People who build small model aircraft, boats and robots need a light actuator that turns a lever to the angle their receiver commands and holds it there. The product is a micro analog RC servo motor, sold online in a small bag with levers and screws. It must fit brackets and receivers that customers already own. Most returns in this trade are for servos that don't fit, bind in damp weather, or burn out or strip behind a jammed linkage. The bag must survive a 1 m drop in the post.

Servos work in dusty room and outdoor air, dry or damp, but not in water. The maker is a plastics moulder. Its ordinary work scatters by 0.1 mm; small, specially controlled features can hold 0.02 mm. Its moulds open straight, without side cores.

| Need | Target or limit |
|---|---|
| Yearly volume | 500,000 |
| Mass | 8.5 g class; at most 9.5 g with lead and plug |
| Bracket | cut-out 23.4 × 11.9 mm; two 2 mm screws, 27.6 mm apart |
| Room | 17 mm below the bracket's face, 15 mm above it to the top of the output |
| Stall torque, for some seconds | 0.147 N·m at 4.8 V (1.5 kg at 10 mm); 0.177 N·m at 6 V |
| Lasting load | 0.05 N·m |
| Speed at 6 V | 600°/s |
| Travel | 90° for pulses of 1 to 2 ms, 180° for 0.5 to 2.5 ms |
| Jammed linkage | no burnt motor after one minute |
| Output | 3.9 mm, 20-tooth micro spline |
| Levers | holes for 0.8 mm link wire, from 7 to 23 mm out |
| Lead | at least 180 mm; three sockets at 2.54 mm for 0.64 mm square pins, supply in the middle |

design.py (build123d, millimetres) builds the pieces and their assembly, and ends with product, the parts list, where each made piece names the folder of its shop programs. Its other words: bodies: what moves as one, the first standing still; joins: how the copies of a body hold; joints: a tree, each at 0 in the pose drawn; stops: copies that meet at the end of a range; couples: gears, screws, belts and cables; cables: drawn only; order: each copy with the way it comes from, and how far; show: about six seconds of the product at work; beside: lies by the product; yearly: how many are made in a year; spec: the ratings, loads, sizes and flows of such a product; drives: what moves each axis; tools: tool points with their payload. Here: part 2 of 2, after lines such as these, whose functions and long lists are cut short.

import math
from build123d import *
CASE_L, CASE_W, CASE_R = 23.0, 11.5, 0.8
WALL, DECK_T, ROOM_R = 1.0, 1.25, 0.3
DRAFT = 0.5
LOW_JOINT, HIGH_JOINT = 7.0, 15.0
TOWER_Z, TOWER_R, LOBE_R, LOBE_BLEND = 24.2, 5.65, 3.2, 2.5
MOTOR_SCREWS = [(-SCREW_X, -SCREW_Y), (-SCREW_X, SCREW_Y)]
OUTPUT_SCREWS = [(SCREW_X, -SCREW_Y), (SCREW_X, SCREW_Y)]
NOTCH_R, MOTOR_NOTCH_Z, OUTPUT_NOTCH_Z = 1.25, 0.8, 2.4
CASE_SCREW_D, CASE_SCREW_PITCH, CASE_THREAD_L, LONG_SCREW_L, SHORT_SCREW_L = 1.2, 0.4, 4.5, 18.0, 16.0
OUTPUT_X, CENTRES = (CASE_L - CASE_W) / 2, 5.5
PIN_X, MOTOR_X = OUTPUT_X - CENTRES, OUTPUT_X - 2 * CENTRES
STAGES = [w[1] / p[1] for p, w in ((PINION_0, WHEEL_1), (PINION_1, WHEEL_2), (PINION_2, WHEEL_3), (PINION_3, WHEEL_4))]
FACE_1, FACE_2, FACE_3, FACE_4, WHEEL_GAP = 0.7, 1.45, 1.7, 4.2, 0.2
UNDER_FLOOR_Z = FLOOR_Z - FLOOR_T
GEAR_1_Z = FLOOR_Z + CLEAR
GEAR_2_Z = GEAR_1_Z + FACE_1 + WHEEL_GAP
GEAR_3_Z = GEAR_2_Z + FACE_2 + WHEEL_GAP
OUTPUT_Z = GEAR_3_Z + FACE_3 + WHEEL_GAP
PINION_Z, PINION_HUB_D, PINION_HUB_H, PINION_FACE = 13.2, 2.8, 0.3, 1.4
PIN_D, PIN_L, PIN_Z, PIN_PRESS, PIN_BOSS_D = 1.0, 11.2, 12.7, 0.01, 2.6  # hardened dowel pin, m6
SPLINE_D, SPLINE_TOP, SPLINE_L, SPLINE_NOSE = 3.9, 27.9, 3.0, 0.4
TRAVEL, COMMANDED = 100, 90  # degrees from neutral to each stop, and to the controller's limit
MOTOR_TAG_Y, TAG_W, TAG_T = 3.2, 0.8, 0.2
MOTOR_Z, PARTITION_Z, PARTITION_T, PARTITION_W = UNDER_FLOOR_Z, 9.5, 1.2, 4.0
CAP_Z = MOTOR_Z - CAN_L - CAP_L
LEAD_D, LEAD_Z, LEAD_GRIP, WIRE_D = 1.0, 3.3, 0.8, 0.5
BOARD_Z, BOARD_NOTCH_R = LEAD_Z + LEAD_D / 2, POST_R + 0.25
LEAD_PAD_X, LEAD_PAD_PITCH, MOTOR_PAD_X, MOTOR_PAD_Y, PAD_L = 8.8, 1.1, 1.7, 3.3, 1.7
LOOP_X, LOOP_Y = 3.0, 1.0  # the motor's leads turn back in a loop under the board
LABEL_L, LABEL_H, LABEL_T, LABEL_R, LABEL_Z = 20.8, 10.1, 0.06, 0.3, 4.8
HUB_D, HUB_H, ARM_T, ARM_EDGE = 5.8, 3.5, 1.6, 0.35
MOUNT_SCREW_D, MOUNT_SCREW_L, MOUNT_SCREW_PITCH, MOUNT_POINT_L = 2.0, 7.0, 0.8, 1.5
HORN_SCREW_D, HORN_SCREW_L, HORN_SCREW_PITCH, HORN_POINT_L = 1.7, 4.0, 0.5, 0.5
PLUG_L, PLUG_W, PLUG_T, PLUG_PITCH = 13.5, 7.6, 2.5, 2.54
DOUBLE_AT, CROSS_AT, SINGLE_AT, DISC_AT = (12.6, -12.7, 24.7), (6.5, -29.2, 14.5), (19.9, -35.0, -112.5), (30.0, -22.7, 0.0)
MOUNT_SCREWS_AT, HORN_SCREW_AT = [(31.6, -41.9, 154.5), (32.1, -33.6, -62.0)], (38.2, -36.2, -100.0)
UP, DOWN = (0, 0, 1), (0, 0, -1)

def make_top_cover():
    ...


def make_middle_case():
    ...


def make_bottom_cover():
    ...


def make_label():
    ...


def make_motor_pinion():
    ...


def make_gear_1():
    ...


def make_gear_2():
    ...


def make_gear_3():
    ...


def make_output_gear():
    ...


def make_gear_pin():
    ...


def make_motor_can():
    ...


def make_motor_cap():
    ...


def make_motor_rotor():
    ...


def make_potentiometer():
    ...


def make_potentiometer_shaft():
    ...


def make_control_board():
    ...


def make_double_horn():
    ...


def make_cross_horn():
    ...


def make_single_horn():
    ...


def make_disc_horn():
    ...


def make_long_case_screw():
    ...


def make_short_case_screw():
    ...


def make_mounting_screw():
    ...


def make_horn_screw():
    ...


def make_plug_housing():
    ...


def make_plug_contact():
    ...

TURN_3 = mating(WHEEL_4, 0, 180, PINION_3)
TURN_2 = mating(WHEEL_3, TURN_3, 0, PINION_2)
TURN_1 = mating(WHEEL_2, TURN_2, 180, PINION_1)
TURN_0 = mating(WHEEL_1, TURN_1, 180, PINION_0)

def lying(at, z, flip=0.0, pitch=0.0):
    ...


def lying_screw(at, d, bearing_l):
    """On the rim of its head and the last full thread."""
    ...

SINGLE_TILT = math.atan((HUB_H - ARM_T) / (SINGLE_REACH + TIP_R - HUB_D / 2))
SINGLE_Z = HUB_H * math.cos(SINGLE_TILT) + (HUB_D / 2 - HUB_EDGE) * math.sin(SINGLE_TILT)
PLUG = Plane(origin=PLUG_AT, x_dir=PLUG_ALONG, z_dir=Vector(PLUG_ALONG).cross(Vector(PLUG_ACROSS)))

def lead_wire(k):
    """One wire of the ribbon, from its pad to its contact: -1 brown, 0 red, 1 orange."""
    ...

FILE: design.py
def motor_wire(side):
    """One of the motor's own leads: from its tag along the floor, and back in a loop onto a pad under the board."""
    start = Vector(MOTOR_X + TAG_W / 2, side * MOTOR_TAG_Y, (CAP_Z + WALL) / 2)
    low, high = Vector(LOOP_X, side * LOOP_Y, start.Z), Vector(LOOP_X, side * MOTOR_PAD_Y, BOARD_Z - WIRE_D / 2)
    ahead, rise = Vector(1, 0, 0), high - low
    way = [(start, ahead), (low, ahead), ((low + high) / 2 + ahead * rise.length / 2, rise.normalized()), (high, -ahead), (Vector(MOTOR_PAD_X, high.Y, high.Z), -ahead)]
    return [["case", list(p), list(heading)] for p, heading in way]


if __name__ == "__main__":
    long_screw, short_screw, mounting_screw, contact = make_long_case_screw(), make_short_case_screw(), make_mounting_screw(), make_plug_contact()
    assembly = Compound(children=[
        Location() * make_middle_case(),  # Middle case-1
        Location() * make_top_cover(),  # Top cover-1
        Location() * make_bottom_cover(),  # Bottom cover-1
        *[Location((x, y, MOTOR_NOTCH_Z), (180, 0, 0)) * long_screw for x, y in MOTOR_SCREWS],  # Long case screw
        *[Location((x, y, OUTPUT_NOTCH_Z), (180, 0, 0)) * short_screw for x, y in OUTPUT_SCREWS],  # Short case screw
        Location((0, -CASE_W / 2, LOW_JOINT), (90 - DRAFT, 0, 0)) * Pos(0, LABEL_Z + LABEL_H / 2 - LOW_JOINT, 0) * make_label(),  # Label-1
        Location((MOTOR_X, 0, MOTOR_Z)) * make_motor_can(),  # Motor can-1
        Location((MOTOR_X, 0, MOTOR_Z)) * make_motor_cap(),  # Motor end cap-1
        Location((MOTOR_X, 0, MOTOR_Z)) * make_motor_rotor(),  # Motor rotor-1
        Location((MOTOR_X, 0, PINION_Z), (0, 0, TURN_0)) * make_motor_pinion(),  # Motor pinion-1
        Location((PIN_X, 0, PIN_Z)) * make_gear_pin(),  # Gear pin-1
        Location((PIN_X, 0, GEAR_1_Z), (0, 0, TURN_1)) * make_gear_1(),  # First gear-1
        Location((OUTPUT_X, 0, GEAR_2_Z), (0, 0, TURN_2)) * make_gear_2(),  # Second gear-1
        Location((PIN_X, 0, GEAR_3_Z), (0, 0, TURN_3)) * make_gear_3(),  # Third gear-1
        Location((OUTPUT_X, 0, OUTPUT_Z)) * make_output_gear(),  # Output gear-1
        Location((OUTPUT_X, 0, UNDER_FLOOR_Z)) * make_potentiometer(),  # Potentiometer-1
        Location((OUTPUT_X, 0, UNDER_FLOOR_Z)) * make_potentiometer_shaft(),  # Potentiometer shaft-1
        Location((0, 0, BOARD_Z)) * make_control_board(),  # Control board-1
        PLUG.location * make_plug_housing(),  # Plug housing-1
        *[PLUG.location * Pos(0, k * PLUG_PITCH, 0) * contact for k in (-1, 0, 1)],  # Plug contact
        lying(DOUBLE_AT, HUB_H, 180) * make_double_horn(),  # Double horn-1
        lying(CROSS_AT, 0) * make_cross_horn(),  # Cross horn-1
        lying(SINGLE_AT, SINGLE_Z, 180, math.degrees(SINGLE_TILT)) * make_single_horn(),  # Single horn-1
        lying(DISC_AT, HUB_H, 180) * make_disc_horn(),  # Disc horn-1
        *[lying_screw(at, MOUNT_SCREW_D, MOUNT_SCREW_L - MOUNT_POINT_L) * mounting_screw for at in MOUNT_SCREWS_AT],  # Mounting screw
        lying_screw(HORN_SCREW_AT, HORN_SCREW_D, HORN_SCREW_L - HORN_POINT_L) * make_horn_screw(),  # Horn screw-1
    ])

MOTOR = "brushed DC motor 8 x 10 x 12, 6 V, 9 ohm, 21500 rpm, 1.6 mN m stall, 0.67 A, knurled 1 mm shaft, two 15 mm leads"
POT = "servo potentiometer 5 kilohm, 220 degrees, carbon track, snap-in, board pins and stand-offs, hardened 1.2 mm flatted shaft"
LEAD = "JR servo connector, 3 sockets at 2.54 mm, 6 V 3 A, crimped on its lead"
CASE_PLASTIC = {"material": "ABS", "finish": "#141518 plastic"}
HORN_PLASTIC = {"material": "PA6", "finish": "#d5deee plastic"}


def case_screw(length, grams):
    return {"bought": f"pan-head micro tapping screw {CASE_SCREW_D} x {length:g}, cross recess", "material": "steel", "finish": "nickel", "grams": grams,
            "threads": [{"male": True, "d": CASE_SCREW_D, "pitch": -CASE_SCREW_PITCH, "from": [0, 0, CASE_THREAD_L - length], "to": [0, 0, -length]}]}


product = {
    "name": "Micro analog RC servo",
    "yearly": 500000,
    "pieces": {
        "Top cover": {"folder": "top_cover", **CASE_PLASTIC},
        "Middle case": {"folder": "middle_case", **CASE_PLASTIC},
        "Bottom cover": {"folder": "bottom_cover", **CASE_PLASTIC},
        "Label": {"folder": "label", "material": "PET", "finish": "#1c1d21 plastic"},
        "Motor pinion": {"folder": "motor_pinion", "material": "acetal (POM)", "finish": "white plastic"},
        "First gear": {"folder": "first_gear", "material": "acetal (POM)", "finish": "white plastic"},
        "Second gear": {"folder": "second_gear", "material": "PA6-GF30", "finish": "white plastic"},
        "Third gear": {"folder": "third_gear", "material": "PA6-GF30", "finish": "white plastic"},
        "Output gear": {"folder": "output_gear", "material": "PA6-GF30", "finish": "white plastic"},
        "Control board": {"folder": "control_board", "material": "FR4", "finish": "green plastic"},
        "Double horn": {"folder": "double_horn", **HORN_PLASTIC},
        "Cross horn": {"folder": "cross_horn", **HORN_PLASTIC},
        "Single horn": {"folder": "single_horn", **HORN_PLASTIC},
        "Disc horn": {"folder": "disc_horn", **HORN_PLASTIC},
        "Motor can": {"bought": MOTOR, "material": "steel", "finish": "zinc steel", "grams": 1.8},
        "Motor end cap": {"bought": MOTOR, "material": "PA6", "finish": "black plastic", "grams": 0.2},
        "Motor rotor": {"bought": MOTOR, "material": "steel", "finish": "steel", "grams": 0.9},
        "Potentiometer": {"bought": POT, "material": "acetal (POM)", "finish": "green plastic", "grams": 0.35},
        "Potentiometer shaft": {"bought": POT, "material": "stainless steel 420", "finish": "steel", "grams": 0.15},
        "Gear pin": {"bought": "hardened and ground dowel pin 1 m6 x 11.2", "material": "bearing steel 100Cr6", "finish": "steel", "grams": 0.07},
        "Long case screw": case_screw(LONG_SCREW_L, 0.16),
        "Short case screw": case_screw(SHORT_SCREW_L, 0.14),
        "Plug housing": {"bought": LEAD, "material": "PA6", "finish": "black plastic", "grams": 0.22},
        "Plug contact": {"bought": LEAD, "material": "phosphor bronze", "finish": "gold", "grams": 0.05},
        "Mounting screw": {"bought": "pan-head tapping screw PA 2 x 7, cross recess", "material": "steel", "finish": "nickel", "grams": 0.18},
        "Horn screw": {"bought": "pan-head tapping screw PB 1.7 x 4, cross recess", "material": "steel", "finish": "nickel", "grams": 0.11},
    },
    "bodies": {
        "case": ["Middle case-1"],
        "output": ["Output gear-1", "Potentiometer shaft-1"],
        "third gear": ["Third gear-1"],
        "second gear": ["Second gear-1"],
        "first gear": ["First gear-1"],
        "rotor": ["Motor rotor-1", "Motor pinion-1"],
    },
    "joins": [
        ["Gear pin-1", "Middle case-1", "press"],  # only stands the pin up; in use it is shut in between two blind seats
        ["Motor can-1", "Middle case-1", "glue"],  # ribs on its flats take the torque, and the bottom cover backs it
        ["Potentiometer-1", "Middle case-1", "snap"],  # the pilot's flats grip its bush as well, and the bottom cover backs it
        ["Control board-1", "Potentiometer-1", "solder"],  # on its three pins, against its feet
        ["Motor pinion-1", "Motor rotor-1", "press"],  # on the knurl
        ["Output gear-1", "Potentiometer shaft-1", "press"],  # lightly, on the two ribs; the flat turns the shaft, and the top cover keeps the gear down
        ["Label-1", "Middle case-1", "glue"],  # its lower edge sticks to the bottom cover too
    ],
    "joints": [
        {"name": "output", "type": "hinge", "on": "case", "moves": "output", "at": [OUTPUT_X, 0, TOWER_Z], "axis": UP, "range": [-TRAVEL, TRAVEL]},
        {"name": "third gear", "type": "hinge", "on": "case", "moves": "third gear", "at": [PIN_X, 0, GEAR_3_Z + FACE_3], "axis": UP},
        # The second gear idles on the potentiometer's shaft, with 0.02 of play; its turn is counted from the case
        {"name": "second gear", "type": "hinge", "on": "case", "moves": "second gear", "at": [OUTPUT_X, 0, GEAR_2_Z + FACE_2], "axis": UP},
        {"name": "first gear", "type": "hinge", "on": "case", "moves": "first gear", "at": [PIN_X, 0, GEAR_1_Z + FACE_1], "axis": UP},
        {"name": "rotor", "type": "hinge", "on": "case", "moves": "rotor", "at": [MOTOR_X, 0, MOTOR_Z], "axis": UP},
    ],
    "stops": [{"joint": "output", "at": side * TRAVEL, "between": ["Output gear-1", "Top cover-1"]} for side in (-1, 1)],
    "couples": [
        {"follows": "third gear", "drive": "output", "ratio": -STAGES[3], "between": ["Third gear-1", "Output gear-1"]},
        {"follows": "second gear", "drive": "third gear", "ratio": -STAGES[2], "between": ["Second gear-1", "Third gear-1"]},
        {"follows": "first gear", "drive": "second gear", "ratio": -STAGES[1], "between": ["First gear-1", "Second gear-1"]},
        {"follows": "rotor", "drive": "first gear", "ratio": -STAGES[0], "between": ["Motor pinion-1", "First gear-1"]},
    ],
    # Behind the bridge and the lead the motor gives 1.54 mN m: x 190 at 89 % a stage = 0.184 N m at 6 V, and 0.147 N m at 4.8 V. 21500 rpm / 190 = 680 degrees a second.
    # Rated and peak are the stall ratings at 4.8 and 6 V, for some seconds; the lasting load is a third of them
    "drives": [{"joint": "output", "by": ["Motor can-1", "Motor rotor-1"], "rated": 0.147, "peak": 0.177, "speed": 600, "brake": False}],
    "tools": [{"on": "Output gear-1", "at": [OUTPUT_X + 10, 0, SPLINE_TOP], "payload_kg": 1.5}],
    # One rail: 4.8 to 6 V from the receiver, 0.64 A at stall, through the plug and the brown (ground) and red wires, 28 AWG, to J1 of the board.
    # A 3.3 V rail of 7 mA comes from the regulator U2 on the board. The command pulse (every 20 ms) comes through the orange wire to the controller U1.
    # Motor: driven by the bridge Q1 to Q4 (2 A, 0.3 ohm), through its two white leads from J2. After 3 s of stall U1 lets it run a fifth of the time, at 0.7 W.
    # Potentiometer: fed by the 3.3 V rail and read by U1, through its three pins in RV1.
    # There is no brake, fuse or stop button: the receiver's switch cuts the supply.
    # The wires are soldered to pads and tags, and crimped in the plug's contacts; solder and crimps are left undrawn
    "cables": [
        *[{"d": LEAD_D, "finish": colour, "through": lead_wire(k)} for k, colour in ((-1, "#4e2320 plastic"), (0, "#c81e1e plastic"), (1, "#f08a24 plastic"))],
        *[{"d": WIRE_D, "finish": "white plastic", "through": motor_wire(side)} for side in (-1, 1)],
    ],
    "order": [
        {"put": ["Middle case-1"]},
        {"group": "motor", "steps": [{"put": ["Motor can-1", "Motor end cap-1", "Motor rotor-1"]}, {"put": ["Motor pinion-1"], "from": UP, "travel": 4}]},
        {"put": ["@motor"], "from": DOWN, "travel": 14},
        # The potentiometer and the lead are soldered to the board on the bench, and the three snap into the case as one
        {"group": "control", "steps": [{"put": ["Control board-1"]}, {"put": ["Potentiometer-1", "Potentiometer shaft-1"], "from": UP, "travel": 4}]},
        {"put": ["@control"], "from": DOWN, "travel": 20},
        {"group": "plug", "steps": [{"put": ["Plug housing-1", "Plug contact-1", "Plug contact-2", "Plug contact-3"]}]},
        {"put": ["@plug"], "from": [0, 1, 0], "travel": 10},
        # The motor's two leads are soldered to the board's open underside; then the cover goes on, and backs the potentiometer while the gears are fitted
        {"put": ["Bottom cover-1"], "from": DOWN, "travel": 10},
        {"put": ["Gear pin-1"], "from": UP, "travel": 6},
        {"put": ["First gear-1"], "from": UP, "travel": 12},
        {"put": ["Second gear-1"], "from": UP, "travel": 12},
        {"put": ["Third gear-1"], "from": UP, "travel": 10},
        {"put": ["Output gear-1"], "from": UP, "travel": 8},
        {"put": ["Top cover-1"], "from": UP, "travel": 15},
        {"put": ["Long case screw-1", "Long case screw-2", "Short case screw-1", "Short case screw-2"], "from": DOWN, "travel": 20},
        {"put": ["Label-1"], "from": [0, -1, 0], "travel": 3},
        # Horns and loose screws are bagged with the servo, and fitted by its user
        {"put": ["Cross horn-1", "Disc horn-1", "Single horn-1", "Mounting screw-1", "Mounting screw-2", "Horn screw-1"], "from": UP, "travel": 10},
        {"put": ["Double horn-1"], "from": UP, "travel": 10},
    ],
    "show": [
        {"move": {"output": COMMANDED}, "seconds": 1.2},
        {"move": {"output": -COMMANDED}, "seconds": 2.0},
        {"move": {"output": 45}, "seconds": 1.4},
        {"move": {"output": -30}, "seconds": 0.8},
        {"move": {"output": 0}, "seconds": 0.6},
    ],
    "beside": ["Double horn-1", "Cross horn-1", "Single horn-1", "Disc horn-1", "Mounting screw-1", "Mounting screw-2", "Horn screw-1"],
    "spec": {"grams": 8.63, "volts": 6, "loads": [{"joint": "output", "newton_metres": 0.177}]},  # mass of the servo with its lead, without horns and loose screws
}
